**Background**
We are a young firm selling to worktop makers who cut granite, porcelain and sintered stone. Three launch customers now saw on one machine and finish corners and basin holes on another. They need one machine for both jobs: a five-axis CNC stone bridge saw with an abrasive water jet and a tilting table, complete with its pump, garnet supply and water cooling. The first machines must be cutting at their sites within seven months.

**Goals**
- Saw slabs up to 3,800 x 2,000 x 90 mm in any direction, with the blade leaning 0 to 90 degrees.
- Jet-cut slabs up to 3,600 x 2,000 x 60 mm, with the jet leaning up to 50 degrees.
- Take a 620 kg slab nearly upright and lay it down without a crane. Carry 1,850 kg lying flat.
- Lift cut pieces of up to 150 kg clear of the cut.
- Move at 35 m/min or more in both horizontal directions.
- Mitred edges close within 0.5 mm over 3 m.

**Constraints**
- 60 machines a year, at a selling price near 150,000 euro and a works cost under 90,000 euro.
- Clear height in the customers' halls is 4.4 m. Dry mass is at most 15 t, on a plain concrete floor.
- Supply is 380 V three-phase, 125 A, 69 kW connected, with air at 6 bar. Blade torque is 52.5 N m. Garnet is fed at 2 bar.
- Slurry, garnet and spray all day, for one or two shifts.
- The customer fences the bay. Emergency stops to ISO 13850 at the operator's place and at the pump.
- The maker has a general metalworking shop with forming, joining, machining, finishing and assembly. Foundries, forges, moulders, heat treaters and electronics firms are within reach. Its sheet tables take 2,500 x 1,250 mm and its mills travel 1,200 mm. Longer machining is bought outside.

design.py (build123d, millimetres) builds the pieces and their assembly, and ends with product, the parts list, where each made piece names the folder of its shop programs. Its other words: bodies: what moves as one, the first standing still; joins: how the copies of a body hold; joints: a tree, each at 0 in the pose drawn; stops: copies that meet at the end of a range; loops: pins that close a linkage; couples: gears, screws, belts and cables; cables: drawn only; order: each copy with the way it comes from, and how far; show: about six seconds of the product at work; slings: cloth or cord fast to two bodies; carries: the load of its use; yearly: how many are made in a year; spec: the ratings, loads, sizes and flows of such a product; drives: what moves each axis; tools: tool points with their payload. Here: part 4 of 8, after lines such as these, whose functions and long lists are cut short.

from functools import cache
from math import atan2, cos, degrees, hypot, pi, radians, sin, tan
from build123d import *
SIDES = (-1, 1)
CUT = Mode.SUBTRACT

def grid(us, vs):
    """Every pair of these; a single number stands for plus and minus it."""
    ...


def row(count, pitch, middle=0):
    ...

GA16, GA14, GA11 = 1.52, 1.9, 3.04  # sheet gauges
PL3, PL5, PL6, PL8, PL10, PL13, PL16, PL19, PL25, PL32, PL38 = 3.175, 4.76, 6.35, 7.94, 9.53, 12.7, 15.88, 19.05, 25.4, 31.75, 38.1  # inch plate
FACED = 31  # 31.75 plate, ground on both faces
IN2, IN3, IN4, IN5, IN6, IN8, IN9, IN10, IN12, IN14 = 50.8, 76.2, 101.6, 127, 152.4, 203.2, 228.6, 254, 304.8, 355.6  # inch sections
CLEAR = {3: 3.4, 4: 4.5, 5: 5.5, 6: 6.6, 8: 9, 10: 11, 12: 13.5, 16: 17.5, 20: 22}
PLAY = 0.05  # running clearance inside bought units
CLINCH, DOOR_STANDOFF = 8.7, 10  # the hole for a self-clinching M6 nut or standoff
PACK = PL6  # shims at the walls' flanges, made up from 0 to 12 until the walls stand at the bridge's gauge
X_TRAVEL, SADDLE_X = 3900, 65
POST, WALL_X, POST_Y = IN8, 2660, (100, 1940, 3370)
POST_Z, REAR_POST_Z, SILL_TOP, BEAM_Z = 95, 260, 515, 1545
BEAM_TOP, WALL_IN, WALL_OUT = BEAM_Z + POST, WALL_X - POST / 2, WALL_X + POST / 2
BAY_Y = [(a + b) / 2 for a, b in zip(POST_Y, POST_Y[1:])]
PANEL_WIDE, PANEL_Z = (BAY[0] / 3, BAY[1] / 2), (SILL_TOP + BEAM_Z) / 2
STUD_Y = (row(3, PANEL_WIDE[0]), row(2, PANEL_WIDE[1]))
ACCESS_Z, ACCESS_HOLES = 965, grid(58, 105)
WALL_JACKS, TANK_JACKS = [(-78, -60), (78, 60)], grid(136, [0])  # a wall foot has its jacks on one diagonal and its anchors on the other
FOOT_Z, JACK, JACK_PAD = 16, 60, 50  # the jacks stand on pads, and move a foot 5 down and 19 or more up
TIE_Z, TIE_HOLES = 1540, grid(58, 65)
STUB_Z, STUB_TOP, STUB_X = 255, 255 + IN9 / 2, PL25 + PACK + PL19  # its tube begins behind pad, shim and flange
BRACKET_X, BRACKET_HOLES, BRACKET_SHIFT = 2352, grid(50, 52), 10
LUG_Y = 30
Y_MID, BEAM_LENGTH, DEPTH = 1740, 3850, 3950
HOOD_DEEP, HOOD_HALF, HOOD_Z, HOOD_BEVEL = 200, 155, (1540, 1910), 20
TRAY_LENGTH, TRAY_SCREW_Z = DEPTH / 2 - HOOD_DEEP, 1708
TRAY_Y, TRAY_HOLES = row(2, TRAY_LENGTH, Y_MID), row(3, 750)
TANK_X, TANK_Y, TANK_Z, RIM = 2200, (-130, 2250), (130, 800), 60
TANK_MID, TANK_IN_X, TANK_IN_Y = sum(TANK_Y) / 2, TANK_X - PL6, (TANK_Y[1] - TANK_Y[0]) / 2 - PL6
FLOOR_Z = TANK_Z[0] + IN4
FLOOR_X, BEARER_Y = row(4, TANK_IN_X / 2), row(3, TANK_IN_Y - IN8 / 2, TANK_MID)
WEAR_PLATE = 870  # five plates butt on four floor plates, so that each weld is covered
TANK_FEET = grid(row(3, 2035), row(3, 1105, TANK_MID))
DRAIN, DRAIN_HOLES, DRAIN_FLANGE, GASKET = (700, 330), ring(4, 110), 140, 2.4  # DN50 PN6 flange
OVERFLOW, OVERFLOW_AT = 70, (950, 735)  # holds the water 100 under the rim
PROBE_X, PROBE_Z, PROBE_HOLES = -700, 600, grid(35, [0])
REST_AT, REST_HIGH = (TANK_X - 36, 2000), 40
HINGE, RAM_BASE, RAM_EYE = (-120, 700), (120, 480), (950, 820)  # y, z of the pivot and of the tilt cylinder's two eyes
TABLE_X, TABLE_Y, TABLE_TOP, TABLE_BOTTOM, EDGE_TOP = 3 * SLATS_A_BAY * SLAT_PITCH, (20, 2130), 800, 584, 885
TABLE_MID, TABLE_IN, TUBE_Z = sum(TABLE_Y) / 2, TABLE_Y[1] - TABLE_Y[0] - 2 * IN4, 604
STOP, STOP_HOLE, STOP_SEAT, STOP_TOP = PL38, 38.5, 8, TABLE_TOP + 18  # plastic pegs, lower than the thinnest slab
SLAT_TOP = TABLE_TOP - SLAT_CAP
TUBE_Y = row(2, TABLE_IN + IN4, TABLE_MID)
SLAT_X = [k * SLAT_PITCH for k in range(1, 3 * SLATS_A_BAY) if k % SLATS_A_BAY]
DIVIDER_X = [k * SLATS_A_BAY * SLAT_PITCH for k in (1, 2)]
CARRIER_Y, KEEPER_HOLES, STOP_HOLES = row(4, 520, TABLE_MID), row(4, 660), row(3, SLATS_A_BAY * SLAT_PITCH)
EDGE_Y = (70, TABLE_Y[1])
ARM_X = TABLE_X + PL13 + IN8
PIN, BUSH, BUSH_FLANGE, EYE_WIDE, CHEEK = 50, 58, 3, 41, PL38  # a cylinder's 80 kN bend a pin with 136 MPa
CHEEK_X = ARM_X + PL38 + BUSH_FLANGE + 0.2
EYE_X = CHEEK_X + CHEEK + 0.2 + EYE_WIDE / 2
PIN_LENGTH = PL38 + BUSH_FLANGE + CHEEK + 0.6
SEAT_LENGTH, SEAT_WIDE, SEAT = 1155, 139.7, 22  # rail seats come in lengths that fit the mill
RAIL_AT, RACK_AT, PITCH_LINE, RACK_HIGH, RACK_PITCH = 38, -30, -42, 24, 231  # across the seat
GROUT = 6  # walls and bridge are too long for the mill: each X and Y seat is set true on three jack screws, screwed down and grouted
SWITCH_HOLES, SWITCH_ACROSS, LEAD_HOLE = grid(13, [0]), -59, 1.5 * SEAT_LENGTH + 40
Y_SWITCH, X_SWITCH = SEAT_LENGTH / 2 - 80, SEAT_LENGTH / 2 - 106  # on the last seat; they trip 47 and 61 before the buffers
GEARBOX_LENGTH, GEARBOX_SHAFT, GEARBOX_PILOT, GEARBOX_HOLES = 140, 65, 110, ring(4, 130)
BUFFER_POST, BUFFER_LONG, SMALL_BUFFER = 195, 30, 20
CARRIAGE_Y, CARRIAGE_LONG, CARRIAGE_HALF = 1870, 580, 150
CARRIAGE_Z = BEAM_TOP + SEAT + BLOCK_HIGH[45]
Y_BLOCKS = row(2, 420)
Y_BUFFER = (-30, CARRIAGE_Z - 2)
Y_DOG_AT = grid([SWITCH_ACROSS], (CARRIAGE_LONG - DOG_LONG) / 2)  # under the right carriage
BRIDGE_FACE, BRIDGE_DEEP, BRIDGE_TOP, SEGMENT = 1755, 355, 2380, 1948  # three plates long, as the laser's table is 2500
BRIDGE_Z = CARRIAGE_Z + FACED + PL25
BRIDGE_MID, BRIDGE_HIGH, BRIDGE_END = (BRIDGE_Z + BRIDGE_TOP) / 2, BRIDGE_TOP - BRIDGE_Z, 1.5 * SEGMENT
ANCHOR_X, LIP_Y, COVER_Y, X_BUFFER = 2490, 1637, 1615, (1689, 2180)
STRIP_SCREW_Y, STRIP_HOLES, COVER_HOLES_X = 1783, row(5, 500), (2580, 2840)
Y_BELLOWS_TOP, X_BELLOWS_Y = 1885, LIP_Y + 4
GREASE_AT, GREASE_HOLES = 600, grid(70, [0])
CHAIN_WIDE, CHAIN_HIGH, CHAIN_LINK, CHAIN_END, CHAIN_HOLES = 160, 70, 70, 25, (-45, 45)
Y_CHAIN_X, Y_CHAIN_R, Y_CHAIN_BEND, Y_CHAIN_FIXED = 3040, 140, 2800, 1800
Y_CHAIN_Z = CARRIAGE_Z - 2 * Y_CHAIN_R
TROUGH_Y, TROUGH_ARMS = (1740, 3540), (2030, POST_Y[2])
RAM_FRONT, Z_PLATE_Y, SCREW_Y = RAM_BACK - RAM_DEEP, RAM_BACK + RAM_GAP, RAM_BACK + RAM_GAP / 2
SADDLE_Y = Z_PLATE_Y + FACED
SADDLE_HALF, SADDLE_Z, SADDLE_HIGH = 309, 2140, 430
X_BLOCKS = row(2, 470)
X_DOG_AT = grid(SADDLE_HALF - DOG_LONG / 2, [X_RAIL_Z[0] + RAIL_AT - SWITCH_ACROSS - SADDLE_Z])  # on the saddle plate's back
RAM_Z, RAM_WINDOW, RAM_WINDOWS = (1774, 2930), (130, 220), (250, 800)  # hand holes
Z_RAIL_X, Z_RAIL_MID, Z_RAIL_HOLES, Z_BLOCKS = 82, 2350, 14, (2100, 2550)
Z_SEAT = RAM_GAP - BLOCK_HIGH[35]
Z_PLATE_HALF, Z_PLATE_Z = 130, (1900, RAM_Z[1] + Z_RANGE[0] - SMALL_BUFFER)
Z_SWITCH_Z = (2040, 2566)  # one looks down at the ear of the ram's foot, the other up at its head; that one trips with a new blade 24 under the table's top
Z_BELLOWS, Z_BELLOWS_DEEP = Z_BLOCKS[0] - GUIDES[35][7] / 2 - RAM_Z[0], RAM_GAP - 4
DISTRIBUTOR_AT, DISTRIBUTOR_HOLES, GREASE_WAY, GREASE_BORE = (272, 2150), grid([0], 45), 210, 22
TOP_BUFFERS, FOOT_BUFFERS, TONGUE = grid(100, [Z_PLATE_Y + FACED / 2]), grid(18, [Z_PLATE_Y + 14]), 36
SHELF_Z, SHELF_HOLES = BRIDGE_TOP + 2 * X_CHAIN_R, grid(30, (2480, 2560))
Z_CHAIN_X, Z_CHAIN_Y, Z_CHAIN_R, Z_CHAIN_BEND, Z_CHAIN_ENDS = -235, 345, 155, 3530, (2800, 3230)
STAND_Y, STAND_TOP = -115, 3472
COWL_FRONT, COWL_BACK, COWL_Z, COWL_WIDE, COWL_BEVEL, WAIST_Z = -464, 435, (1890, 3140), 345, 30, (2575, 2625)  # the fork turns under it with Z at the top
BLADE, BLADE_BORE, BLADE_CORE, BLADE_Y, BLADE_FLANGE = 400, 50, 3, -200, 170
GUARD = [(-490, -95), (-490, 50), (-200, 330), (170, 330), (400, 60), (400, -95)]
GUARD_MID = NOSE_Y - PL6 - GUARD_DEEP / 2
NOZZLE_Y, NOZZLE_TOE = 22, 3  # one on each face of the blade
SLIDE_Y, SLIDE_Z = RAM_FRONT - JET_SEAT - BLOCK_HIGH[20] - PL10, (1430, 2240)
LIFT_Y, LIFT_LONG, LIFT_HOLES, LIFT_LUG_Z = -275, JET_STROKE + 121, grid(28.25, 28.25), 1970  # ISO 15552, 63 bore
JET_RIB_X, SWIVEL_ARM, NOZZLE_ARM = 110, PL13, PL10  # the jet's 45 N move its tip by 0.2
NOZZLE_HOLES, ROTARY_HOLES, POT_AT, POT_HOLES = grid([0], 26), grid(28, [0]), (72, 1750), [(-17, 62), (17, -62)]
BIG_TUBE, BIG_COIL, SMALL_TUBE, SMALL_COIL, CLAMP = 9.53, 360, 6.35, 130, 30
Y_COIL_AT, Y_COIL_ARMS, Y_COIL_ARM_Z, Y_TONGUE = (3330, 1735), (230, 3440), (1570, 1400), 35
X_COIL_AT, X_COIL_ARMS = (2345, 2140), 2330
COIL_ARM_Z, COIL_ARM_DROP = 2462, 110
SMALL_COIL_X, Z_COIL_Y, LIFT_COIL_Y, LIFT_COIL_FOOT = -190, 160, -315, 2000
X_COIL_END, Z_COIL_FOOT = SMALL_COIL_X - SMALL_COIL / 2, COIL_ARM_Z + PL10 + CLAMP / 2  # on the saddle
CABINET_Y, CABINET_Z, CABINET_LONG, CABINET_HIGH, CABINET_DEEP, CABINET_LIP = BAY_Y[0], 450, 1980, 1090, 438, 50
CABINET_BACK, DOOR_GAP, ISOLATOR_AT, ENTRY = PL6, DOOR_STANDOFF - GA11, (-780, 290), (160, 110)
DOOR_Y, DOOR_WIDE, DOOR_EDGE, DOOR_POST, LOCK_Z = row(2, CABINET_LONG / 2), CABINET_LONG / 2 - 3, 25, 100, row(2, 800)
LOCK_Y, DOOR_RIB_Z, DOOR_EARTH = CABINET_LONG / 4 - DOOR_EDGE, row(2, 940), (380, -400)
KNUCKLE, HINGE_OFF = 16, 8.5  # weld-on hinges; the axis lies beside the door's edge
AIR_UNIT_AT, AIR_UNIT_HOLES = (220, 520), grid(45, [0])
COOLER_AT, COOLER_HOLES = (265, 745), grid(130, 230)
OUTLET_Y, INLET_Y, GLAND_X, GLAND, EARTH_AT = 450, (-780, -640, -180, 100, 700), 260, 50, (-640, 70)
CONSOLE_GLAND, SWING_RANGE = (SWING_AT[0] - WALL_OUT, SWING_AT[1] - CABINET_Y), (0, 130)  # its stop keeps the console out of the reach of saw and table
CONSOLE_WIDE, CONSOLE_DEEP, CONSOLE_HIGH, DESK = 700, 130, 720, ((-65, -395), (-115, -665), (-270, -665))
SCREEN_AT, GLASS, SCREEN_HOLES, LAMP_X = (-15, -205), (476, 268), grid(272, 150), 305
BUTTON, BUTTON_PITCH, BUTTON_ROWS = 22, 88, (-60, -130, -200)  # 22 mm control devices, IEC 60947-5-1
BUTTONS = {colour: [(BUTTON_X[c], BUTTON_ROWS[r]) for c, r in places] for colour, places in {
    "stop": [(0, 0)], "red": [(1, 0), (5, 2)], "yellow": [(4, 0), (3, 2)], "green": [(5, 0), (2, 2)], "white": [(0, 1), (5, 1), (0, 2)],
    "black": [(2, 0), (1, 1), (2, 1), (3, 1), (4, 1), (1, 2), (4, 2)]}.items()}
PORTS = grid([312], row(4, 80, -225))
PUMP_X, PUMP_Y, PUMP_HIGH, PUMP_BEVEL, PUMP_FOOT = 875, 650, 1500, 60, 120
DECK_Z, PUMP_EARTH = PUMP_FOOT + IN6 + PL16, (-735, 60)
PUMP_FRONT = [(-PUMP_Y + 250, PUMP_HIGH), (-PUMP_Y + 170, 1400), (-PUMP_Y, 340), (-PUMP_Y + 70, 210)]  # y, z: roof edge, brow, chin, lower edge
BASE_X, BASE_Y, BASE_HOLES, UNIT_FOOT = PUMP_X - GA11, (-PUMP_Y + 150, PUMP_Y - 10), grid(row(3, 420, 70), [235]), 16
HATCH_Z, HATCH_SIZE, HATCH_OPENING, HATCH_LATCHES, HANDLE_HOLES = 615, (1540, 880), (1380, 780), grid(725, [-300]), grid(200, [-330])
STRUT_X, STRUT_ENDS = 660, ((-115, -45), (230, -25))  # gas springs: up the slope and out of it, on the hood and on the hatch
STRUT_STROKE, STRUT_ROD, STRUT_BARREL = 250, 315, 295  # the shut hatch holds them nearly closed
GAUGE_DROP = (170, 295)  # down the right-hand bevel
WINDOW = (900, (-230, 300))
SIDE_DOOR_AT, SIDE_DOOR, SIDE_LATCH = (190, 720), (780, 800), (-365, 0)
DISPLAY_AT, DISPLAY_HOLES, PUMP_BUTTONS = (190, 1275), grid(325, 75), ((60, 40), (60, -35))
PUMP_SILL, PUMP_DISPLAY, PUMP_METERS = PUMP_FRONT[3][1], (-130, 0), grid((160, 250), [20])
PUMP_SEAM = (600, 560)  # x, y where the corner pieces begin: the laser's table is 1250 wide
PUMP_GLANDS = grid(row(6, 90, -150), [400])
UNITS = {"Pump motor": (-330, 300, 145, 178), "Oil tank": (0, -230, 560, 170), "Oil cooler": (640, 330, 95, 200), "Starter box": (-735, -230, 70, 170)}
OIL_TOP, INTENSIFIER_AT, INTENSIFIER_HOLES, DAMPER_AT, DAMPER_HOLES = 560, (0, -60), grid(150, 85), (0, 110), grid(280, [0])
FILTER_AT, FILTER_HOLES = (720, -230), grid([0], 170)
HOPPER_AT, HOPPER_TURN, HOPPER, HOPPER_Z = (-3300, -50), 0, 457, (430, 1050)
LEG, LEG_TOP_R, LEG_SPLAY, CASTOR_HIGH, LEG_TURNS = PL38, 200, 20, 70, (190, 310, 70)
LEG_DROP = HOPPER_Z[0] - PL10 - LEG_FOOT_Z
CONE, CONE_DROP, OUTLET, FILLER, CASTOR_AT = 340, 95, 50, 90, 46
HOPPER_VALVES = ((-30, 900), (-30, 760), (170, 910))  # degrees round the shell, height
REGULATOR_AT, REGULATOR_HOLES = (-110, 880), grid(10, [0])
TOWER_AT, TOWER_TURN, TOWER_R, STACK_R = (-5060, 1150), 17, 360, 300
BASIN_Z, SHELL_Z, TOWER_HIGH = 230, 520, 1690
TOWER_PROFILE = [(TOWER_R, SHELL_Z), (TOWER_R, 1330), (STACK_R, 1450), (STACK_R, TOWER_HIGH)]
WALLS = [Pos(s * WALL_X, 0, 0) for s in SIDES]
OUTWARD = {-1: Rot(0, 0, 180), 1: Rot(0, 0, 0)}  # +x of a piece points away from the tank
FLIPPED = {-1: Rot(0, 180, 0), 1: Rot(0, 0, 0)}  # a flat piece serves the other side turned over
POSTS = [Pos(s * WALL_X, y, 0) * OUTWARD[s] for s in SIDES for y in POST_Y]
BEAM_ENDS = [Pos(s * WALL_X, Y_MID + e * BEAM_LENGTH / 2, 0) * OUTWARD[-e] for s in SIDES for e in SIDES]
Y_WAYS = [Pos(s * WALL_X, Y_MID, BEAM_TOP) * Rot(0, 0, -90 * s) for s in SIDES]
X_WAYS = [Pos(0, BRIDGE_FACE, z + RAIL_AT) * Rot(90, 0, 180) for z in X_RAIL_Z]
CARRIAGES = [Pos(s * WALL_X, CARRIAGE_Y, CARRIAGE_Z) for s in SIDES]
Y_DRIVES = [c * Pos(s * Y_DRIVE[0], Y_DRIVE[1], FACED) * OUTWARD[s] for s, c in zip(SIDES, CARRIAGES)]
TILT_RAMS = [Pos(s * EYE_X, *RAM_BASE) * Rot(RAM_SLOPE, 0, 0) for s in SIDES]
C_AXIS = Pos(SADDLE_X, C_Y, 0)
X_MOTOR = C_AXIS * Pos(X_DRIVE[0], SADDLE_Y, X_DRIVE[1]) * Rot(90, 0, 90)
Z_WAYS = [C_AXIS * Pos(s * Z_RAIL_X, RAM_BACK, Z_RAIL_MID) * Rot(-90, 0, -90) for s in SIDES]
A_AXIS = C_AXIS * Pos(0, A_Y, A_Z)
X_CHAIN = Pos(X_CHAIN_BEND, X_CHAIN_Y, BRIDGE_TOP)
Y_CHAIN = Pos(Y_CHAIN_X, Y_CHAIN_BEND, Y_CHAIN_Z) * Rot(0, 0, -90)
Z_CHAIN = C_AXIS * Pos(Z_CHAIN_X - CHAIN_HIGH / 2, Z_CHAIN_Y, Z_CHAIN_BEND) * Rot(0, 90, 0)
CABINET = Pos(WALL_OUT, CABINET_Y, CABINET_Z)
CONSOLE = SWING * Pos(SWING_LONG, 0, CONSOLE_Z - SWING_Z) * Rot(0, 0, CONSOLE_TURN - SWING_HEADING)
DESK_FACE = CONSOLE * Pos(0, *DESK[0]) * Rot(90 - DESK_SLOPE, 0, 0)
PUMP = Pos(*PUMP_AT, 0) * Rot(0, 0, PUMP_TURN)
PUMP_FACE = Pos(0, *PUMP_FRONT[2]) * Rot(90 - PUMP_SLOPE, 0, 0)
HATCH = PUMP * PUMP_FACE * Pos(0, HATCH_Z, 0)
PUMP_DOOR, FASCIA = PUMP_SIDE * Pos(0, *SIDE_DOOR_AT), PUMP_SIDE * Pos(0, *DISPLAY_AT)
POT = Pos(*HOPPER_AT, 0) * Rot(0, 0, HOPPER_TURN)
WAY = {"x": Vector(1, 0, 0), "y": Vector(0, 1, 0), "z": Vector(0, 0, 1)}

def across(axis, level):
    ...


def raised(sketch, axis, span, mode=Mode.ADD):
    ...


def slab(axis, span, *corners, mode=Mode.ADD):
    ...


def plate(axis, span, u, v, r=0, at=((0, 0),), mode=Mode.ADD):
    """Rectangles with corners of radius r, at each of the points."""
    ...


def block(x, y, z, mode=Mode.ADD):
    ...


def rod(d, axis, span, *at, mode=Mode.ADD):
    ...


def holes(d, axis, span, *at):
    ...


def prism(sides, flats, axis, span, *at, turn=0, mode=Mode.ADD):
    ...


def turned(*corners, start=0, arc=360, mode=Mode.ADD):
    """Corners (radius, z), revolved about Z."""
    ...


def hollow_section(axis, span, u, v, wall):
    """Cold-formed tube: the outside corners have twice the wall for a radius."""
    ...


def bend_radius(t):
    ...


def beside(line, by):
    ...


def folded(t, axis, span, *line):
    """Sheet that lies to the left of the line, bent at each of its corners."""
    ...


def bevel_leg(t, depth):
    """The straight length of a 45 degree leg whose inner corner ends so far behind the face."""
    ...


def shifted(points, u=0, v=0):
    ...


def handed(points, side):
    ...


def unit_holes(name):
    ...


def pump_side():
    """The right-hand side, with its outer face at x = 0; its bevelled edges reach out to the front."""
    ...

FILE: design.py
def gauge_seats():
    """On the right-hand side's bevel; z points out of it."""
    brow, chin = (Vector(0, *p) for p in beside(PUMP_FRONT, PUMP_BEVEL)[1:3])
    down, face = (chin - brow).normalized(), Vector(1, 0, 0)
    normal, onward = (v.rotate(Axis((0, 0, 0), down), 45) for v in (face, down.cross(face)))
    middle = brow + (normal - face) * (bend_radius(GA11) + GA11) + onward * bevel_leg(GA11, PUMP_BEVEL) / 2
    return [Location(Plane(middle + down * drop, x_dir=down, z_dir=normal)) for drop in GAUGE_DROP]


def make_pump_right_side():
    with BuildPart() as part:
        pump_side()
        plate("x", 20, 400, 14, 6, at=grid([200], row(10, 40, 800)), mode=CUT)  # vents
        with Locations(*gauge_seats()):
            Cylinder(BUTTON / 2 + 0.25, 20, mode=CUT)
    return part.part


@cache
def make_pump_gauge():
    with BuildPart() as part:
        turned((0, -30), (6, -30), (6, -16), (BUTTON / 2, -16), (BUTTON / 2, 0), (34, 0), (34, 22, 3), (29, 22), (29, 18), (0, 18))
    return part.part


def make_pump_left_side():
    with BuildPart() as part:
        pump_side()
        plate("x", 20, 680, 740, 15, at=[SIDE_DOOR_AT], mode=CUT)
        plate("x", 20, 600, 170, 10, at=[DISPLAY_AT], mode=CUT)
        holes(CLINCH, "x", 20, *shifted([SIDE_LATCH], *SIDE_DOOR_AT), *shifted(DISPLAY_HOLES, *DISPLAY_AT))
        mirror(about=Plane.YZ, mode=Mode.REPLACE)
    return part.part


def make_pump_door():
    with BuildPart() as part:
        plate("x", (-GA11, 0), *SIDE_DOOR, 5)
        holes(CLEAR[6], "x", 20, SIDE_LATCH)
    return part.part


def make_pump_fascia():
    with BuildPart() as part:
        plate("x", (-GA11, 0), 700, 230, 5)
        holes(CLEAR[6], "x", 20, *DISPLAY_HOLES)
        holes(BUTTON + 0.5, "x", 20, *PUMP_BUTTONS)
        plate("x", 20, 192, 122, 3, at=[PUMP_DISPLAY], mode=CUT)
        plate("x", 20, 68, 68, 2, at=PUMP_METERS, mode=CUT)
        holes(CLEAR[4], "x", 20, *shifted(grid(106, [0]), *PUMP_DISPLAY), *(p for at in PUMP_METERS for p in shifted(grid([0], 42), *at)))
    return part.part


@cache
def make_pump_display():
    with BuildPart() as part:
        plate("x", (-12, 0), 230, 160, 6)
        plate("x", (0, 40), 190, 120, 3)
        plate("x", (-12, -10), 160, 100, mode=CUT)
        holes(4, "x", (-9, 0), *grid(106, [0]))
    return part.part


@cache
def make_pump_meter():
    with BuildPart() as part:
        plate("x", (-12, 0), 76, 96, 3)
        plate("x", (0, 60), 66, 66, 2)
        plate("x", (-12, -10), 56, (0, 30), mode=CUT)
        holes(4, "x", (-9, 0), *grid([0], 42))
    return part.part


def make_pump_front():
    half = PUMP_X - PUMP_BEVEL
    with BuildPart() as part:
        folded(GA11, "x", 2 * half, *PUMP_FRONT[1:])
        with Locations(PUMP_FACE * Pos(0, HATCH_Z, 0)):
            Box(*HATCH_OPENING, 20, mode=CUT)
            with Locations(*HATCH_LATCHES):
                Cylinder(CLINCH / 2, 20, mode=CUT)
    return part.part


def make_pump_roof():
    half, edge = PUMP_X - PUMP_BEVEL, PUMP_FRONT[0][0]
    (y, z), gap = PUMP_FRONT[1], 1.6
    with BuildPart() as part:
        folded(GA11, "x", 2 * PUMP_X, (PUMP_Y, PUMP_HIGH), PUMP_FRONT[0], (y + 0.8 * gap, z + gap))
        for s in SIDES:
            slab("z", (1300, 1600), *handed([(half, -PUMP_Y), (half, edge + 14), (PUMP_X, edge + 18 + PUMP_BEVEL), (PUMP_X + 5, edge + 18 + PUMP_BEVEL), (PUMP_X + 5, -PUMP_Y)], s), mode=CUT)
    return part.part


def make_pump_back():
    with BuildPart() as part:
        plate("y", (-GA11, 0), 2 * PUMP_SEAM[0], (PUMP_SILL, PUMP_HIGH - GA11))
        plate("y", 20, 500, 14, 6, at=grid(290, row(10, 40, 1100)), mode=CUT)
        holes(GLAND + 0.5, "y", 20, *PUMP_GLANDS)
    return part.part


def make_pump_corner():
    with BuildPart() as part:
        folded(GA11, "z", PUMP_HIGH - GA11 - PUMP_SILL, (PUMP_X, PUMP_SEAM[1]), (PUMP_X, PUMP_Y), (PUMP_SEAM[0], PUMP_Y))
    return part.part


def make_hatch():
    with BuildPart() as part:
        plate("z", (0, GA11), *HATCH_SIZE, 6)
        plate("z", 20, *WINDOW, 6, mode=CUT)
        holes(CLEAR[6], "z", 20, *HATCH_LATCHES, *HANDLE_HOLES)
    return part.part


def strut_axis():
    """From the gas spring's end on the hood toward its end on the hatch, and the length between them."""
    low, high = (Vector(0, *end) for end in STRUT_ENDS)
    return Plane(low, x_dir=(1, 0, 0), z_dir=high - low), (high - low).length


def make_strut_rod():
    """With its ball joint on a bracket that reaches behind the opening's edge; it serves the right-hand side."""
    (y, z), (axis, _) = STRUT_ENDS[0], strut_axis()
    edge = HATCH_OPENING[0] / 2 - STRUT_X
    with BuildPart() as part:
        with Locations(axis):
            Cylinder(4, STRUT_ROD, align=(Align.CENTER, Align.CENTER, Align.MIN))
        rod(16, "x", (-8, edge + 10), (y, z))
        block((edge + 5, edge + 10), (y - 20, y + 20), (z - 12, -GA11))
        block((edge + 5, edge + 35), (y - 20, y + 20), (-GA11 - 5, -GA11))
    return part.part


def make_strut_barrel():
    (y, z), (axis, length) = STRUT_ENDS[1], strut_axis()
    with BuildPart() as part:
        with Locations(axis.offset(length - STRUT_BARREL)):
            Cylinder(9, STRUT_BARREL, align=(Align.CENTER, Align.CENTER, Align.MIN))
            Cylinder(4 + PLAY, STRUT_BARREL - 15, align=(Align.CENTER, Align.CENTER, Align.MIN), mode=CUT)
        rod(16, "x", (-8, 18), (y, z))
        block((13, 18), (y - 20, y + 20), (z - 12, 0))
        block((-15, 18), (y - 20, y + 20), (-5, 0))
    return part.part


def make_window():
    with BuildPart() as part:
        plate("z", (-5, 0), WINDOW[0] + 50, (WINDOW[1][0] - 25, WINDOW[1][1] + 25), 10)
    return part.part


@cache
def make_handle():
    with BuildPart() as part:
        plate("z", (28, 40), 460, 32, 6)
        rod(20, "z", (0, 28), *grid(HANDLE_HOLES[1][0], [0]))
        holes(6, "z", (0, 14), *grid(HANDLE_HOLES[1][0], [0]))
    return part.part


@cache
def make_latch():
    with BuildPart() as part:
        plate("z", (0, 10), 32, 100, 15)
        plate("z", (7, 10), 16, (-35, 10), 7, mode=CUT)
        rod(6, "z", (-14, 0))
    return part.part


def unit_feet(name):
    _, _, x, y = UNITS[name]
    plate("z", (0, UNIT_FOOT), 2 * x + 50, 2 * y + 50, 10)
    holes(CLEAR[12], "z", 50, *unit_holes(name))

def make_pump_motor():
    """Frame 225, with the bell housing and the axial piston pump on its shaft end."""
    with BuildPart() as part:
        unit_feet("Pump motor")
        block(240, 240, (UNIT_FOOT, 100))
        rod(380, "x", (-300, 260), (0, 235))
        with Locations(*(Pos(0, 0, 235) * Rot(a, 0, 0) * Pos(0, 0, 195) for a in range(-96, 97, 12))):
            Box(420, 6, 40)
        rod(420, "x", (-420, -240), (0, 235))
        rod(300, "x", (260, 470), (0, 235))
        plate("x", (470, 740), 190, 210, 30, at=[(0, 235)])
        plate("z", (420, 540), 200, 200, 12)
    return part.part


@cache
def make_oil_tank():
    with BuildPart() as part:
        unit_feet("Oil tank")
        plate("z", (UNIT_FOOT, OIL_TOP), 1060, 380, 20)
        plate("z", (26, OIL_TOP - 24), 1048, 368, 14, mode=CUT)
        rod(70, "z", (OIL_TOP, OIL_TOP + 50), (-470, 110))
        holes(12, "z", (OIL_TOP - 22, OIL_TOP), *shifted(INTENSIFIER_HOLES, *INTENSIFIER_AT), *shifted(DAMPER_HOLES, *DAMPER_AT))
    return part.part


def make_intensifier():
    """Oil cylinder between two end blocks on tie rods, a water cylinder with its check valve at each end, the reversing valve on top."""
    axis = (0, 150)
    with BuildPart() as part:
        plate("z", (0, 12), 60, 210, 5, at=grid(INTENSIFIER_HOLES[-1][0], [0]))
        for s in SIDES:
            block((s * 120, s * 180), 130, (12, 80))
            plate("x", (s * 120, s * 180), 150, 150, 6, at=[axis])
            rod(76, "x", (s * 180, s * 380), axis)
            rod(110, "x", (s * 380, s * 450), axis)
            prism(6, 40, "x", (s * 450, s * 510), axis)
        rod(125, "x", 240, axis)
        rod(16, "x", 400, *shifted(grid(58, 58), *axis))
        block(200, 80, (205, 290))
        rod(44, "x", 340, (0, 262))
        holes(CLEAR[12], "z", (0, 12), *INTENSIFIER_HOLES)
    return part.part


def make_damper():
    with BuildPart() as part:
        plate("z", (0, 12), 620, 70, 6)
        plate("x", 380, 60, (12, 300))
        rod(96, "x", 760, (0, 330))
        prism(6, 40, "x", 840, (0, 330))
        holes(CLEAR[12], "z", (0, 12), *DAMPER_HOLES)
    return part.part


def make_oil_cooler():
    with BuildPart() as part:
        unit_feet("Oil cooler")
        block(100, 300, (UNIT_FOOT, 110))
        rod(160, "y", 480, (0, 170))
        rod(40, "z", (170, 290), *grid([0], 170))
        rod(130, "z", (200, 520))  # circulating pump
    return part.part


def make_starter_box():
    with BuildPart() as part:
        unit_feet("Starter box")
        block(100, 280, (UNIT_FOOT, 200))
        plate("z", (200, 800), 110, 300, 6)
    return part.part


def make_water_filters():
    """Booster pump between a 10 and a 1 micron filter."""
    with BuildPart() as part:
        plate("z", (0, UNIT_FOOT), 130, 390, 8)
        rod(110, "z", (UNIT_FOOT, 420), *grid([0], 95))
        block(90, 300, (420, 470))
        rod(120, "y", 280, (0, 520))
        holes(CLEAR[12], "z", 50, *FILTER_HOLES)
    return part.part


# ---- Garnet hopper: 100 litres under 2 bar of air

def make_hopper_shell():
    with BuildPart() as part:
        rod(HOPPER, "z", (0, HOPPER_Z[1] - HOPPER_Z[0]))
        holes(HOPPER - 2 * PL5, "z", 2000)
        with Locations(*(Rot(0, 0, turn) * Pos(HOPPER / 2, 0, z - HOPPER_Z[0]) * Rot(0, 90, 0) for turn, z in HOPPER_VALVES)):
            Cylinder(12, 30, mode=CUT)
    return part.part


def make_hopper_end(hole):
    with BuildPart() as part:
        rod(HOPPER, "z", (0, PL10))
        holes(hole, "z", 40)
    return part.part


def hopper_cone_line():
    """The inside, from the outlet outward."""
    return [(10, -CONE_DROP), (OUTLET / 2 + 8, -CONE_DROP), (CONE / 2 - 20, 0), (CONE / 2, 0)]


def make_hopper_cone():
    line = hopper_cone_line()
    slope = atan2(line[2][1] - line[1][1], line[2][0] - line[1][0])
    step = GA11 * tan(slope / 2)
    with BuildPart() as part:
        turned(line[0], (*line[1], 6), (*line[2], 6 + GA11), line[3], (line[3][0], -GA11), (line[2][0] + step, -GA11, 6), (line[1][0] + step, line[1][1] - GA11, 6 + GA11), (line[0][0], line[0][1] - GA11))
    return part.part


def make_hopper_outlet():
    with BuildPart() as part:
        rod(IN2, "z", (-20, 0))
        holes(12, "z", 60)
    return part.part


def make_filling_valve():
    with BuildPart() as part:  # its cone drops to let garnet in, and the air lifts it shut
        turned((30, PL10), (FILLER / 2 - PLAY, PL10), (FILLER / 2 - PLAY, -30), (36, -30), (36, -70), (0, -70), (0, 5), (30, -25))
    return part.part


def make_hopper_leg():
    """Along z through its middle; both ends are mitred."""
    half, skew = LEG_DROP / cos(radians(LEG_SPLAY)) / 2, tan(radians(LEG_SPLAY))
    with BuildPart() as part:
        hollow_section("z", 2 * half + LEG, LEG, LEG, PL3)
        slab("y", 100, (-LEG, -half - LEG * skew), (LEG, -half + LEG * skew), (LEG, half + LEG * skew), (-LEG, half - LEG * skew), mode=Mode.INTERSECT)
    return part.part


def make_castor_plate():
    with BuildPart() as part:
        plate("z", (0, PL13), (-32, 64), 60, 8)
        holes(10, "z", 40, (CASTOR_AT, 0))
    return part.part


@cache
def make_castor():
    with BuildPart() as part:
        rod(10, "z", (CASTOR_HIGH, CASTOR_HIGH + 12))
        rod(42, "z", (CASTOR_HIGH - 14, CASTOR_HIGH))
        slab("y", 30, (-18, CASTOR_HIGH - 14), (20, CASTOR_HIGH - 14), (26, 18, 6), (2, 18, 6))
        rod(50, "y", 20, (14, 25))
    return part.part


def make_hopper_lid():
    r = HOPPER / 2
    with BuildPart() as part:
        turned((r + 0.5, -20), (r + 26, -20), (r + 26, 40, 12), (r - 5, 40), (r - 25, 8), (60, 8), (55, 30), (0, 30), (0, 0), (r + 0.5, 0))
        with PolarLocations(r / 2 + 16, 6):
            Box(r - 70, 26, 28, align=(Align.CENTER, Align.CENTER, Align.MIN))
    return part.part


@cache
def make_air_valve():
    with BuildPart() as part:
        turned((2.5, -12), (6, -12), (6, 0), (11, 0), (11, 55), (7, 55), (7, 80), (2.5, 80))
        prism(6, 24, "z", (14, 42))
        holes(5, "z", 200)
        rod(8, "x", (-24, -8), (0, 28))
        plate("x", (-28, -24), 14, (20, 85), 5)
    return part.part


def make_safety_valve():
    with BuildPart() as part:
        turned((3.5, -12), (6, -12), (6, 0), (10, 0), (10, 46), (6, 52), (0, 52), (0, 20), (3.5, 20))
        prism(6, 22, "z", (0, 10))
        holes(7, "z", (0, 10))
        holes(6, "x", 30, (0, 16))
    return part.part


def make_regulator_bracket():
    reach = HOPPER / 2 - (HOPPER ** 2 / 4 - (55 - GA11) ** 2) ** 0.5
    with BuildPart() as part:
        folded(GA11, "z", 50, (-reach, -55), (24, -55), (24, 55), (-reach, 55))
        holes(CLEAR[5], "x", (10, 30), *REGULATOR_HOLES)
    return part.part


def make_regulator():
    """Filter with gauge and knob, and lubricator."""
    with BuildPart() as part:
        plate("x", (0, 5), 80, (-30, 12), 3)
        plate("x", (0, 56), 130, (-62, -14), 6)
        rod(40, "z", (-14, 30), (34, -38))
        rod(46, "x", (56, 76), (-38, -38))
        holes(CLEAR[5], "x", 20, *REGULATOR_HOLES)
    return part.part


def make_regulator_bowl():
    with BuildPart() as part:
        turned((0, 0), (23, 0), (23, -105, 14), (5, -105), (5, -120), (0, -120))
    return part.part


# ---- Cooling tower, bought whole

def make_tower_shell():
    """Three panels, bolted together along their flanges."""
    wall, top = 4, TOWER_HIGH
    with BuildPart() as seam:
        slab("y", 16, *((r - 2, z) for r, z in TOWER_PROFILE), *((r + 38, z) for r, z in TOWER_PROFILE[::-1]))
        prism(6, 17, "y", 32, *((TOWER_R + 22, z) for z in row(4, 235, 960)), (STACK_R + 22, 1580))
    with BuildPart() as part:
        turned((TOWER_R - wall, SHELL_Z), (TOWER_R + 40, SHELL_Z), (TOWER_R + 40, SHELL_Z + 35), (TOWER_R, SHELL_Z + 35), (*TOWER_PROFILE[1], 80), (*TOWER_PROFILE[2], 80), (STACK_R, top - 45),
               (STACK_R + 50, top - 45), (STACK_R + 50, top, 12), (STACK_R - wall, top), (STACK_R - wall, TOWER_PROFILE[2][1] - 1, 84), (TOWER_R - wall, TOWER_PROFILE[1][1] - 1, 76))
        with PolarLocations(0, 3, 90):
            add(seam.part)
        with Locations((0, 0, top - 65)):
            with PolarLocations(STACK_R + 22, 3, 30):
                Box(48, 50, 50)
    return part.part


def make_tower_basin():
    with BuildPart() as part:
        turned((0, 50), (TOWER_R - 90, 50, 30), (TOWER_R - 20, BASIN_Z - 35), (TOWER_R + 45, BASIN_Z - 35), (TOWER_R + 45, BASIN_Z), (TOWER_R - 18, BASIN_Z), (TOWER_R - 94, 56, 24), (0, 56))
        with PolarLocations(TOWER_R - 85, 4, 45):
            Box(60, 90, 110, align=(Align.CENTER, Align.CENTER, Align.MIN))
        slab("y", 200, (TOWER_R - 70, 90), (TOWER_R + 60, 90), (TOWER_R + 100, BASIN_Z), (TOWER_R - 18, BASIN_Z))  # sump with the water ports
        with Locations((0, 0, (BASIN_Z + SHELL_Z) / 2)):
            with PolarLocations(TOWER_R + 22, 3, 90):
                Box(10, 50, SHELL_Z - BASIN_Z)
        rod(22, "z", (56, 200), (215, -95))  # float valve for the make-up water
        rod(6, "x", (100, 215), (-95, 190))
        with Locations((80, -95, 190)):
            Sphere(42)
    return part.part


def make_tower_mesh():
    """One of the twelve flats of the air inlet."""
    wide, pitch = 2 * TOWER_R * tan(pi / 12) - 2, 44
    with BuildPart() as part:
        with BuildSketch(across("x", TOWER_R)) as net:
            with Locations((0, (BASIN_Z + SHELL_Z) / 2)):
                Rectangle(wide, SHELL_Z - BASIN_Z)
                with Locations(*grid(row(4, pitch), row(6, pitch)), *grid(row(3, pitch), row(5, pitch))):
                    RegularPolygon(pitch / 2 - 3, 4, mode=CUT)
        raised(net.sketch, "x", 2)
    return part.part


def make_tower_pipe():
    with BuildPart() as part:
        rod(48, "z", (BASIN_Z + 60, 1300))
        rod(48, "x", (0, 200), (0, BASIN_Z + 60))
        rod(48, "z", (56, BASIN_Z + 60), (200, 0))
        with Locations((0, 0, BASIN_Z + 60), (200, 0, BASIN_Z + 60)):
            Sphere(30)
        rod(24, "x", 2 * STACK_R, (0, 1270))  # sprinkler
        rod(24, "y", 2 * STACK_R, (0, 1270))
    return part.part


def make_tower_fill():
    with BuildPart() as part:
        turned((24, 650), (TOWER_R - 4, 650), (TOWER_R - 4, 1150), (24, 1150))
    return part.part


def make_fan_bridge():
    with BuildPart() as part:
        with PolarLocations(0, 2, 45, 180):
            Box(2 * (STACK_R + 35), 50, 6, align=(Align.CENTER, Align.CENTER, Align.MIN))
        rod(190, "z", (0, 6))
        holes(24, "z", 20)
    return part.part


def make_fan_motor():
    with BuildPart() as part:
        turned((0, 0), (85, 0), (85, 14), (66, 14), (66, 170, 25), (0, 170))
        with Locations((0, 0, 80)):
            with PolarLocations(70, 20):
                Box(22, 5, 120)
    return part.part


def make_fan():
    with BuildPart() as part:
        rod(20, "z", (-100, 0))
        rod(110, "z", (-140, -90))
        with Locations(*(Rot(0, 0, a) * Pos(155, 0, -115) * Rot(20, 0, 0) for a in range(0, 360, 90))):
            Box(240, 90, 4)
    return part.part


# ---- Where each copy lies

def seats(face, level, *points):
    """Places on a face such as "-x": z of each points out of the face."""
    return [Location(Plane(across(face[1], level).from_local_coords(p), z_dir=way_of(face))) for p in points or [(0, 0)]]


def way_of(face):
    return WAY[face[1]] * (-1 if face[0] == "-" else 1)


def within(frames, *places):
    """Each place in each frame; either may be one location or a list."""
    listed = lambda items: [one for item in items for one in (item if isinstance(item, list) else [item])]
    return [frame * place for frame in listed([frames]) for place in listed(places)]


def up(z):
    return Pos(0, 0, z)


def spots(points, z=0):
    return [Pos(u, v, z) for u, v in points]


HANDS = [OUTWARD[s] for s in SIDES]
STUBS = [Pos(0, y, STUB_Z) * OUTWARD[s] * Pos(TANK_X, 0, 0) for s in SIDES for y in POST_Y[:2]]
REAR_POSTS, INNER_POSTS = POSTS[2::3], POSTS[:2] + POSTS[3:5]
POST_ENDS = [post * up(REAR_POST_Z if post in REAR_POSTS else POST_Z) for post in POSTS]
PANELS = [within(WALLS, within([Pos(0, middle + y, PANEL_Z) for y in ys], HANDS)) for middle, ys in zip(BAY_Y, STUD_Y)]
TRAYS = within(WALLS, within(spots(grid([0], TRAY_Y), TRAY_SCREW_Z), within(HANDS, Pos(POST / 2 + GA14, 0, 0))))
TIE_ENDS = within(REAR_POSTS, Pos(-POST / 2, 0, TIE_Z))
TANK_WALLS = [Pos(s * TANK_X / 2, y, TANK_Z[0]) * OUTWARD[e] for y, e in zip(TANK_Y, (1, -1)) for s in SIDES]
JACKS = within(POSTS, spots(WALL_JACKS)), within(spots(TANK_FEET), spots(TANK_JACKS))
DRAIN_BOSS, OVERFLOW_PIPE = (TANK_WALLS[3] * Pos(x, 0, z - TANK_Z[0]) * Rot(90, 0, 0) for x, z in (DRAIN, OVERFLOW_AT))
PROBE_PAD = TANK_WALLS[3] * Pos(PROBE_X, 0, PROBE_Z) * Rot(0, 0, 180)
DRAIN_VALVE, PROBE = DRAIN_BOSS * up(PL19 + GASKET), PROBE_PAD * Pos(0, PL10, 0)
RESTS = spots(grid(REST_AT[0], REST_AT[1:]))
TABLE_EDGES = within(Pos(0, sum(EDGE_Y) / 2, EDGE_TOP), within(HANDS, Pos(ARM_X, 0, 0) * Rot(0, 180, 0)))
KEEPERS = [Pos(s * TABLE_X / 2, y, TUBE_Z + IN6) * OUTWARD[e] for y, e in zip(TUBE_Y, (1, -1)) for s in SIDES]
BRACKETS = spots(grid(BRACKET_X, POST_Y[:1]), STUB_TOP)
POWER_PACK = Pos(BRACKET_X, POST_Y[1], STUB_TOP)


def sideways(x, y, z):
    """A left and a right place, whose z points away from the tank."""
    return [Pos(s * x, y, z) * Rot(0, 90 * s, 0) for s in SIDES]


TABLE_PINS = sideways(CHEEK_X + CHEEK - PIN_LENGTH, *HINGE) + sideways(CHEEK_X, *RAM_BASE)
PIN_ENDS = within(TABLE_PINS, up(PIN_LENGTH)) + sideways(EYE_X + EYE_WIDE / 2 + 0.2, *RAM_EYE)
RACK_SEATS = within(Y_WAYS, spots(grid(row(3, SEAT_LENGTH), [0]))) + within(X_WAYS[0], spots(grid(row(4, SEAT_LENGTH), [0])))
RAIL_SEATS = within(X_WAYS[1], spots(grid(row(4, SEAT_LENGTH), [RAIL_AT])))
Y_BUFFERS = [Pos(s * (WALL_X + Y_BUFFER[0]), Y_MID + e * BEAM_LENGTH / 2, Y_BUFFER[1]) * Rot(90 * e, 0, 0) for s in SIDES for e in SIDES]
X_BUFFERS = [Pos(s * ANCHOR_X, *X_BUFFER) * Rot(0, -90 * s, 0) for s in SIDES]
Y_SWITCHES = within(Y_WAYS[1], spots(grid(SEAT_LENGTH + Y_SWITCH, [SWITCH_ACROSS]), SEAT))
X_SWITCHES = within(X_WAYS[0], spots(grid(1.5 * SEAT_LENGTH + X_SWITCH, [SWITCH_ACROSS]), SEAT))
Z_SWITCHES = [C_AXIS * Pos(Z_PLATE_HALF, Z_PLATE_Y + FACED / 2, z) * Rot(0, 90, 0) for z in Z_SWITCH_Z]
DOGS = within(CARRIAGES[1], within(spots(Y_DOG_AT), Rot(180, 0, 90))) + [C_AXIS * Pos(x, SADDLE_Y + FACED, SADDLE_Z + z) * Rot(-90, 0, 0) for x, z in X_DOG_AT]
SKIRTS = [c * OUTWARD[s] * Pos(-CARRIAGE_HALF, 0, 0) for s, c in zip(SIDES, CARRIAGES)]
STRIPS = [Pos(s * ANCHOR_X / 2, STRIP_SCREW_Y, z) * FLIPPED[e] for z, e in ((BRIDGE_TOP, 1), (BRIDGE_Z, -1)) for s in SIDES]
BRIDGE_AXIS = Pos(0, BRIDGE_FACE + BRIDGE_DEEP / 2, BRIDGE_MID)
GREASE_PUMP, DISTRIBUTOR = Pos(SEGMENT + GREASE_AT, BRIDGE_FACE + BRIDGE_DEEP, BRIDGE_MID), C_AXIS * Pos(DISTRIBUTOR_AT[0], SADDLE_Y, DISTRIBUTOR_AT[1])
Y_BELLOWS = (CARRIAGE_Y - CARRIAGE_LONG / 2 - Y_MID + BEAM_LENGTH / 2, Y_MID + BEAM_LENGTH / 2 - CARRIAGE_Y - CARRIAGE_LONG / 2)
X_BELLOWS = [ANCHOR_X - SADDLE_HALF - PL6 - s * SADDLE_X for s in SIDES]
Z_FOOT = C_AXIS * Pos(Z_CHAIN_X - CHAIN_HIGH / 2, Z_CHAIN_Y, SHELF_Z)
COWL = C_AXIS * up(COWL_Z[0])
GUARD_AXIS = A_AXIS * Pos(0, GUARD_MID, 0)
ARBOR = A_AXIS * Pos(0, BLADE_Y, 0) * Rot(90, 0, 90)  # z points to the nut, x to the key
COOLANT = [A_AXIS * Pos(GUARD[-1][0] + 25, BLADE_Y + s * NOZZLE_Y, -70) * Rot(0, 0, s * NOZZLE_TOE) for s in SIDES]
LIFT = C_AXIS * Pos(0, LIFT_Y, STAND_TOP)
GARNET_POT = C_AXIS * Pos(POT_AT[0], SLIDE_Y, POT_AT[1])
COOLER = CABINET * Pos(COOLER_AT[0], -CABINET_LONG / 2 - GA11, COOLER_AT[1])
DOORS = [CABINET * Pos(CABINET_DEEP + DOOR_GAP, y, CABINET_HIGH / 2) for y in DOOR_Y]
ISOLATOR = within(CABINET, seats("+x", CABINET_DEEP + DOOR_GAP + GA11, ISOLATOR_AT))
DOOR_LOCKS = [p for s, door in zip(SIDES, DOORS) for p in within(door, seats("+x", GA11, *grid([-s * LOCK_Y], LOCK_Z)))]
DOOR_HINGES = within([DOORS[0], DOORS[1] * Rot(180, 0, 0)], [Pos(KNUCKLE / 2, -DOOR_WIDE / 2 - HINGE_OFF, z) for z in LOCK_Z])
PUMP_HINGES = [*(PUMP_DOOR * Pos(-KNUCKLE / 2, SIDE_DOOR[0] / 2 + HINGE_OFF, z) * OUTWARD[-1] for z in row(2, 560)),
               *(HATCH * Pos(x, HATCH_SIZE[1] / 2 + HINGE_OFF, KNUCKLE / 2) * Rot(180, 90, 0) for x in row(2, 1000))]
AIR_UNIT = CABINET * Pos(AIR_UNIT_AT[0], CABINET_LONG / 2 + GA11, AIR_UNIT_AT[1])
EARTHS = [*within(CABINET, seats("+x", CABINET_BACK, EARTH_AT)), PUMP * Pos(*PUMP_EARTH, DECK_Z),
          *(door * seats("-x", 0, (s * DOOR_EARTH[0], DOOR_EARTH[1]))[0] for s, door in zip(SIDES, DOORS))]
GLANDS = within(CABINET, seats("-z", 0, *grid([GLAND_X], INLET_Y)), seats("+z", CABINET_HIGH, CONSOLE_GLAND)) + within(PUMP, seats("+y", PUMP_Y, *PUMP_GLANDS))
COMPUTER = CONSOLE * Pos(SCREEN_AT[0], -CONSOLE_DEEP / 2, SCREEN_AT[1])
DEVICES = {colour: within(DESK_FACE, spots(points)) for colour, points in BUTTONS.items()}
DEVICES["black"] += within(CONSOLE, seats("-y", -CONSOLE_DEEP / 2, *PORTS))
LAMP, HANDSET = CONSOLE * Pos(LAMP_X, 0, 0), CONSOLE * Pos(-CONSOLE_WIDE / 2 - GA11, 0, -430)
PUMP_KEYS = within(FASCIA, seats("-x", -GA11, *PUMP_BUTTONS))
PUMP_GAUGES = within(PUMP * Pos(PUMP_X, 0, 0), gauge_seats())
DISPLAY, METERS = FASCIA * Pos(-GA11, *PUMP_DISPLAY), [FASCIA * Pos(-GA11, *p) for p in PUMP_METERS]
OUTLET_Z = HOPPER_Z[0] - PL10 - CONE_DROP - GA11
SOCKETS = [POT * Rot(0, 0, turn) * Pos(HOPPER / 2 - 6, 0, z) * Rot(0, 90, 0) for turn, z in HOPPER_VALVES]


def clamp(face, along, *at):
    """A tube clamp on this face, whose tube runs along that axis."""
    return Location(Plane(at, x_dir=WAY[along], z_dir=way_of(face)))


Y_TUBE_X = Y_COIL_AT[0] - BIG_COIL / 2
BIG_CLAMPS = [clamp("-y", "z", Y_TUBE_X, Y_COIL_ARMS[1] - PL10 / 2, Y_COIL_ARM_Z[1] + 55), clamp("+y", "z", Y_TUBE_X, CARRIAGE_Y + Y_TONGUE, CARRIAGE_Z - PL6 / 2),
              clamp("-x", "y", X_COIL_ARMS - PL10 / 2, X_COIL_AT[0] - 105, X_COIL_AT[1] + BIG_COIL / 2), clamp("+y", "z", SADDLE_X + X_COIL_END, X_COIL_AT[0] - CLAMP / 2, COIL_ARM_Z - 60),
              C_AXIS * clamp("+z", "y", X_COIL_END, SADDLE_Y + 45, COIL_ARM_Z + PL10)]
SMALL_CLAMPS = within(C_AXIS, [clamp("-z", "y", X_COIL_END, y, RAM_Z[1]) for y in (40, -200)], clamp("-x", "z", -JET_RIB_X - PL10 / 2, LIFT_COIL_Y + 15, LIFT_COIL_FOOT - 70))

PLACES = {
    # Side walls
    "Post": within(POSTS[:2], up(POST_Z)),
    "Cabinet post": within(POSTS[3:5], up(POST_Z)),
    "Rear post": within(REAR_POSTS, up(REAR_POST_Z)),
    "Left beam": [Pos(-WALL_X, Y_MID, BEAM_Z + POST / 2)],
    "Right beam": [Pos(WALL_X, Y_MID, BEAM_Z + POST / 2)],
    "Front sill": within(WALLS, Pos(0, BAY_Y[0], SILL_TOP - IN14 / 2)),
    "Rear sill": within(WALLS, Pos(0, BAY_Y[1], SILL_TOP - IN6 / 2)),
    "Stud": within(WALLS, [Pos(0, middle + y, PANEL_Z) for middle, ys in zip(BAY_Y, STUD_Y) for y in ys]),
    "Front panel": within(PANELS[0], Pos(IN6 / 2, 0, 0)),
    "Rear panel": within(PANELS[1], Pos(IN6 / 2, 0, 0)),
    "Access plate": within(INNER_POSTS, Pos(-POST / 2, 0, ACCESS_Z)),
    "Post cap": POST_ENDS,
    "Short leg": within(INNER_POSTS, up(FOOT_Z + PL16)),
    "Long leg": within(REAR_POSTS, up(FOOT_Z + PL16)),
    "Wall foot": within(POSTS, up(FOOT_Z)),
    "Jack pad": JACKS[0] + JACKS[1],
    "Stub": within(STUBS, Pos(STUB_X, 0, 0)),
    "Stub flange": within(STUBS, Pos(PL25 + PACK, 0, 0)),
    "Stub shim": within(STUBS, Pos(PL25, 0, 0)),
    "Lifting lug": [Pos(0, LUG_Y, STUB_TOP) * hand * Pos(WALL_IN, 0, 0) for hand in HANDS],
    "Beam end": within(BEAM_ENDS, up(BEAM_Z)),
    "Hood": within(BEAM_ENDS, up(HOOD_Z[0])),
    "Hood side": within(BEAM_ENDS, up(HOOD_Z[0])),
    "Hood face": within(BEAM_ENDS, Pos(0, (BEAM_LENGTH - DEPTH) / 2, HOOD_Z[0])),
    "Bellows tray": TRAYS,
    "Rear tie": [Pos(0, POST_Y[2], TIE_Z)],
    "Tie flange": within(TIE_ENDS, Pos(-PACK, 0, 0)),
    "Tie shim": TIE_ENDS,
    "Trough arm": [Pos(WALL_OUT, y, Y_CHAIN_Z - GA11) for y in TROUGH_ARMS],
    "Chain trough": [Pos(Y_CHAIN_X, sum(TROUGH_Y) / 2, Y_CHAIN_Z)],
    # Tank
    "Bearer": spots(grid([0], BEARER_Y), TANK_Z[0] + IN4 / 2),
    "Cross bearer": spots(grid(row(3, TANK_IN_X / 2), row(2, BEARER_Y[1] - BEARER_Y[0], TANK_MID)), TANK_Z[0] + IN4 / 2),
    "Tank leg": spots(TANK_FEET, FOOT_Z + PL16),
    "Tank foot": spots(TANK_FEET, FOOT_Z),
    "Tank floor": spots(grid(FLOOR_X, [TANK_MID]), FLOOR_Z),
    "Wear plate": spots(grid(row(5, WEAR_PLATE), [TANK_MID]), FLOOR_Z + PL10),
    "Tank wall": TANK_WALLS[:3],
    "Drain wall": TANK_WALLS[3:],
    "Tank side": [Pos(s * TANK_X, TANK_MID, TANK_Z[0]) * OUTWARD[-s] for s in SIDES],
    "Tank pad": STUBS,
    "Table rest": within(RESTS, up(TANK_Z[1])),
    "Rest rib": [Pos(s * TANK_IN_X, REST_AT[1], TANK_Z[1] - PL6) * OUTWARD[s] for s in SIDES],
    "Drain boss": [DRAIN_BOSS],
    "Drain gasket": [DRAIN_BOSS * up(PL19)],
    "Overflow": [OVERFLOW_PIPE],
    "Probe pad": [PROBE_PAD],
    "Drain valve": [DRAIN_VALVE],
    "Blade probe": [PROBE],
    # Table
    "Table tube": spots(grid([0], TUBE_Y), TUBE_Z + IN6 / 2),
    "Table side": spots(grid(TABLE_X + PL13 / 2, [TABLE_MID]), TABLE_BOTTOM),
    "Table edge": TABLE_EDGES,
    "Edge bar": TABLE_EDGES,
    "Spine": [Pos(0, TABLE_MID, SLAT_TOP)],
    "Carrier": within(spots(grid([0], CARRIER_Y), TABLE_BOTTOM), HANDS),
    "Divider": [Pos(s * x, TABLE_MID, SLAT_TOP) for s in SIDES for x in DIVIDER_X],
    **{name: [Pos(s * x, TABLE_MID, SLAT_TOP) for s in SIDES for x in SLAT_X] for name in ("Slat", "Slat cap")},
    "Slat keeper": KEEPERS,
    "Slab stop": within(KEEPERS[:2], spots(grid(STOP_HOLES, [0]), STOP_SEAT - IN6)),
    "Hinge arm": [Pos(s * (ARM_X + PL38 / 2), *HINGE) for s in SIDES],
    "Hinge bush": sideways(ARM_X + PL38, *HINGE),
    "Stub axle": sideways(ARM_X, *RAM_EYE),
    "Hinge base": BRACKETS,
    "Hinge cheek": spots(grid(CHEEK_X + CHEEK / 2, POST_Y[:1]), STUB_TOP + PL13),
    "Table pin": TABLE_PINS,
    "Pin keeper": PIN_ENDS,
    "Tilt barrel": TILT_RAMS,
    "Tilt rod": TILT_RAMS,
    "Power pack": [POWER_PACK],
    # Guides and drives
    "Rack seat": within(RACK_SEATS, up(GROUT)),
    "Rack seat grout": RACK_SEATS,
    "Rail seat": within(RAIL_SEATS, up(GROUT)),
    "Rail seat grout": RAIL_SEATS,
    "Y rail": within(Y_WAYS, Pos(0, RAIL_AT, SEAT)),
    "Y block": [way * Pos(y + s * (Y_MID - CARRIAGE_Y), RAIL_AT, SEAT) for s, way in zip(SIDES, Y_WAYS) for y in Y_BLOCKS],
    "Y rack": within(Y_WAYS, up(SEAT)),
    "Y pinion": Y_DRIVES,
    "Y gearbox": Y_DRIVES,
    "Y gearbox output": Y_DRIVES,
    "Y gearbox input": Y_DRIVES,
    "X rail": within(X_WAYS, Pos(0, RAIL_AT, SEAT)),
    "X block": within(X_WAYS, [Pos(x - SADDLE_X, RAIL_AT, SEAT) for x in X_BLOCKS]),
    "X rack": [X_WAYS[0] * up(SEAT)],
    "X pinion": [X_MOTOR],
    "X gearbox": [X_MOTOR],
    "X gearbox output": [X_MOTOR],
    "X gearbox input": [X_MOTOR],
    "Servo": within([*Y_DRIVES, X_MOTOR], up(GEARBOX_LENGTH)),
    "Servo rotor": within([*Y_DRIVES, X_MOTOR], up(GEARBOX_LENGTH)),
    "Buffer post": Y_BUFFERS + X_BUFFERS,

    "Buffer": within(Y_BUFFERS + X_BUFFERS, up(BUFFER_POST)),
    "Z buffer": within(C_AXIS, spots(TOP_BUFFERS, Z_PLATE_Z[1]), spots(FOOT_BUFFERS, RAM_Z[0])),
    "Proximity switch": Y_SWITCHES + X_SWITCHES,
    "Switch dog": DOGS,
    "Limit switch": Z_SWITCHES,
    "Front bellows": within(WALLS, Pos(0, Y_MID - BEAM_LENGTH / 2, Y_BELLOWS_TOP) * Rot(0, 0, 90)),
    "Rear bellows": within(WALLS, Pos(0, Y_MID + BEAM_LENGTH / 2, Y_BELLOWS_TOP) * Rot(0, 0, -90)),
    "Left bellows": [Pos(-ANCHOR_X, X_BELLOWS_Y, BRIDGE_MID) * Rot(90, 0, 0)],
    "Right bellows": [Pos(ANCHOR_X, X_BELLOWS_Y, BRIDGE_MID) * Rot(90, 0, 180)],
    "Z bellows": within(Z_WAYS, Pos(RAM_Z[0] - Z_RAIL_MID, 0, Z_BELLOWS_DEEP)),
    "Y chain run": [Y_CHAIN],
    "Y chain loop": [Y_CHAIN],
    "X chain run": [X_CHAIN],
    "X chain loop": [X_CHAIN],
    "Z chain run": [Z_CHAIN],
    "Z chain loop": [Z_CHAIN],
    # Bridge
    "Left carriage": CARRIAGES[:1],
    "Right carriage": CARRIAGES[1:],
    "Carriage skirt": SKIRTS,
    "Y chain shelf": CARRIAGES[1:],
    "Bridge foot": [c * up(FACED + PL25 / 2) * FLIPPED[s] for s, c in zip(SIDES, CARRIAGES)],
    "Middle flange": [Pos(0, BRIDGE_FACE, z) for z in (BRIDGE_Z + PL13 / 2, BRIDGE_TOP - PL13 / 2)],
    "Side flange": [Pos(s * SEGMENT, BRIDGE_FACE, z) * FLIPPED[s] for z in (BRIDGE_Z + PL13 / 2, BRIDGE_TOP - PL13 / 2) for s in SIDES],
    "Front web": [Pos(0, BRIDGE_FACE, BRIDGE_MID)],
    "Side web": [Pos(s * SEGMENT, BRIDGE_FACE + PL13 * (s < 0), BRIDGE_MID) * OUTWARD[s] for s in SIDES],
    "Back web": spots(grid(row(3, SEGMENT), [BRIDGE_FACE + BRIDGE_DEEP - PL13]), BRIDGE_MID),
    "Bridge rib": within(BRIDGE_AXIS, spots(grid(row(5, SEGMENT / 2), [0]))),
    "End rib": within(BRIDGE_AXIS, spots(grid(BRIDGE_END - PL10 / 2, [0]))),
    "Bellows anchor": spots(grid(ANCHOR_X + PL13 / 2, [BRIDGE_FACE]), BRIDGE_MID),
    "Edge strip": STRIPS,
    "Left end cover": [Pos(-ANCHOR_X, BRIDGE_FACE, BRIDGE_TOP)],
    "Right end cover": [Pos(ANCHOR_X, BRIDGE_FACE, BRIDGE_TOP)],
    "End plate": spots(grid(BRIDGE_END + GA11 / 2, [BRIDGE_FACE]), BRIDGE_TOP),
    "Grease pump": [GREASE_PUMP],
    # Saddle
    "Saddle plate": [C_AXIS * Pos(0, SADDLE_Y, SADDLE_Z)],
    "Grease distributor": [DISTRIBUTOR],
    "Z plate": [C_AXIS * Pos(0, Z_PLATE_Y, Z_PLATE_Z[0])],
    "Left saddle side": [C_AXIS * Pos(-SADDLE_HALF - PL6 / 2, 0, SADDLE_Z)],
    "Right saddle side": [C_AXIS * Pos(SADDLE_HALF + PL6 / 2, 0, SADDLE_Z)],
    "Chain shelf": [C_AXIS * Pos(0, SADDLE_Y, SHELF_Z)],
    "Z chain foot": [Z_FOOT],
    "Z block": within(Z_WAYS, [Pos(z - Z_RAIL_MID, 0, Z_SEAT) for z in Z_BLOCKS]),
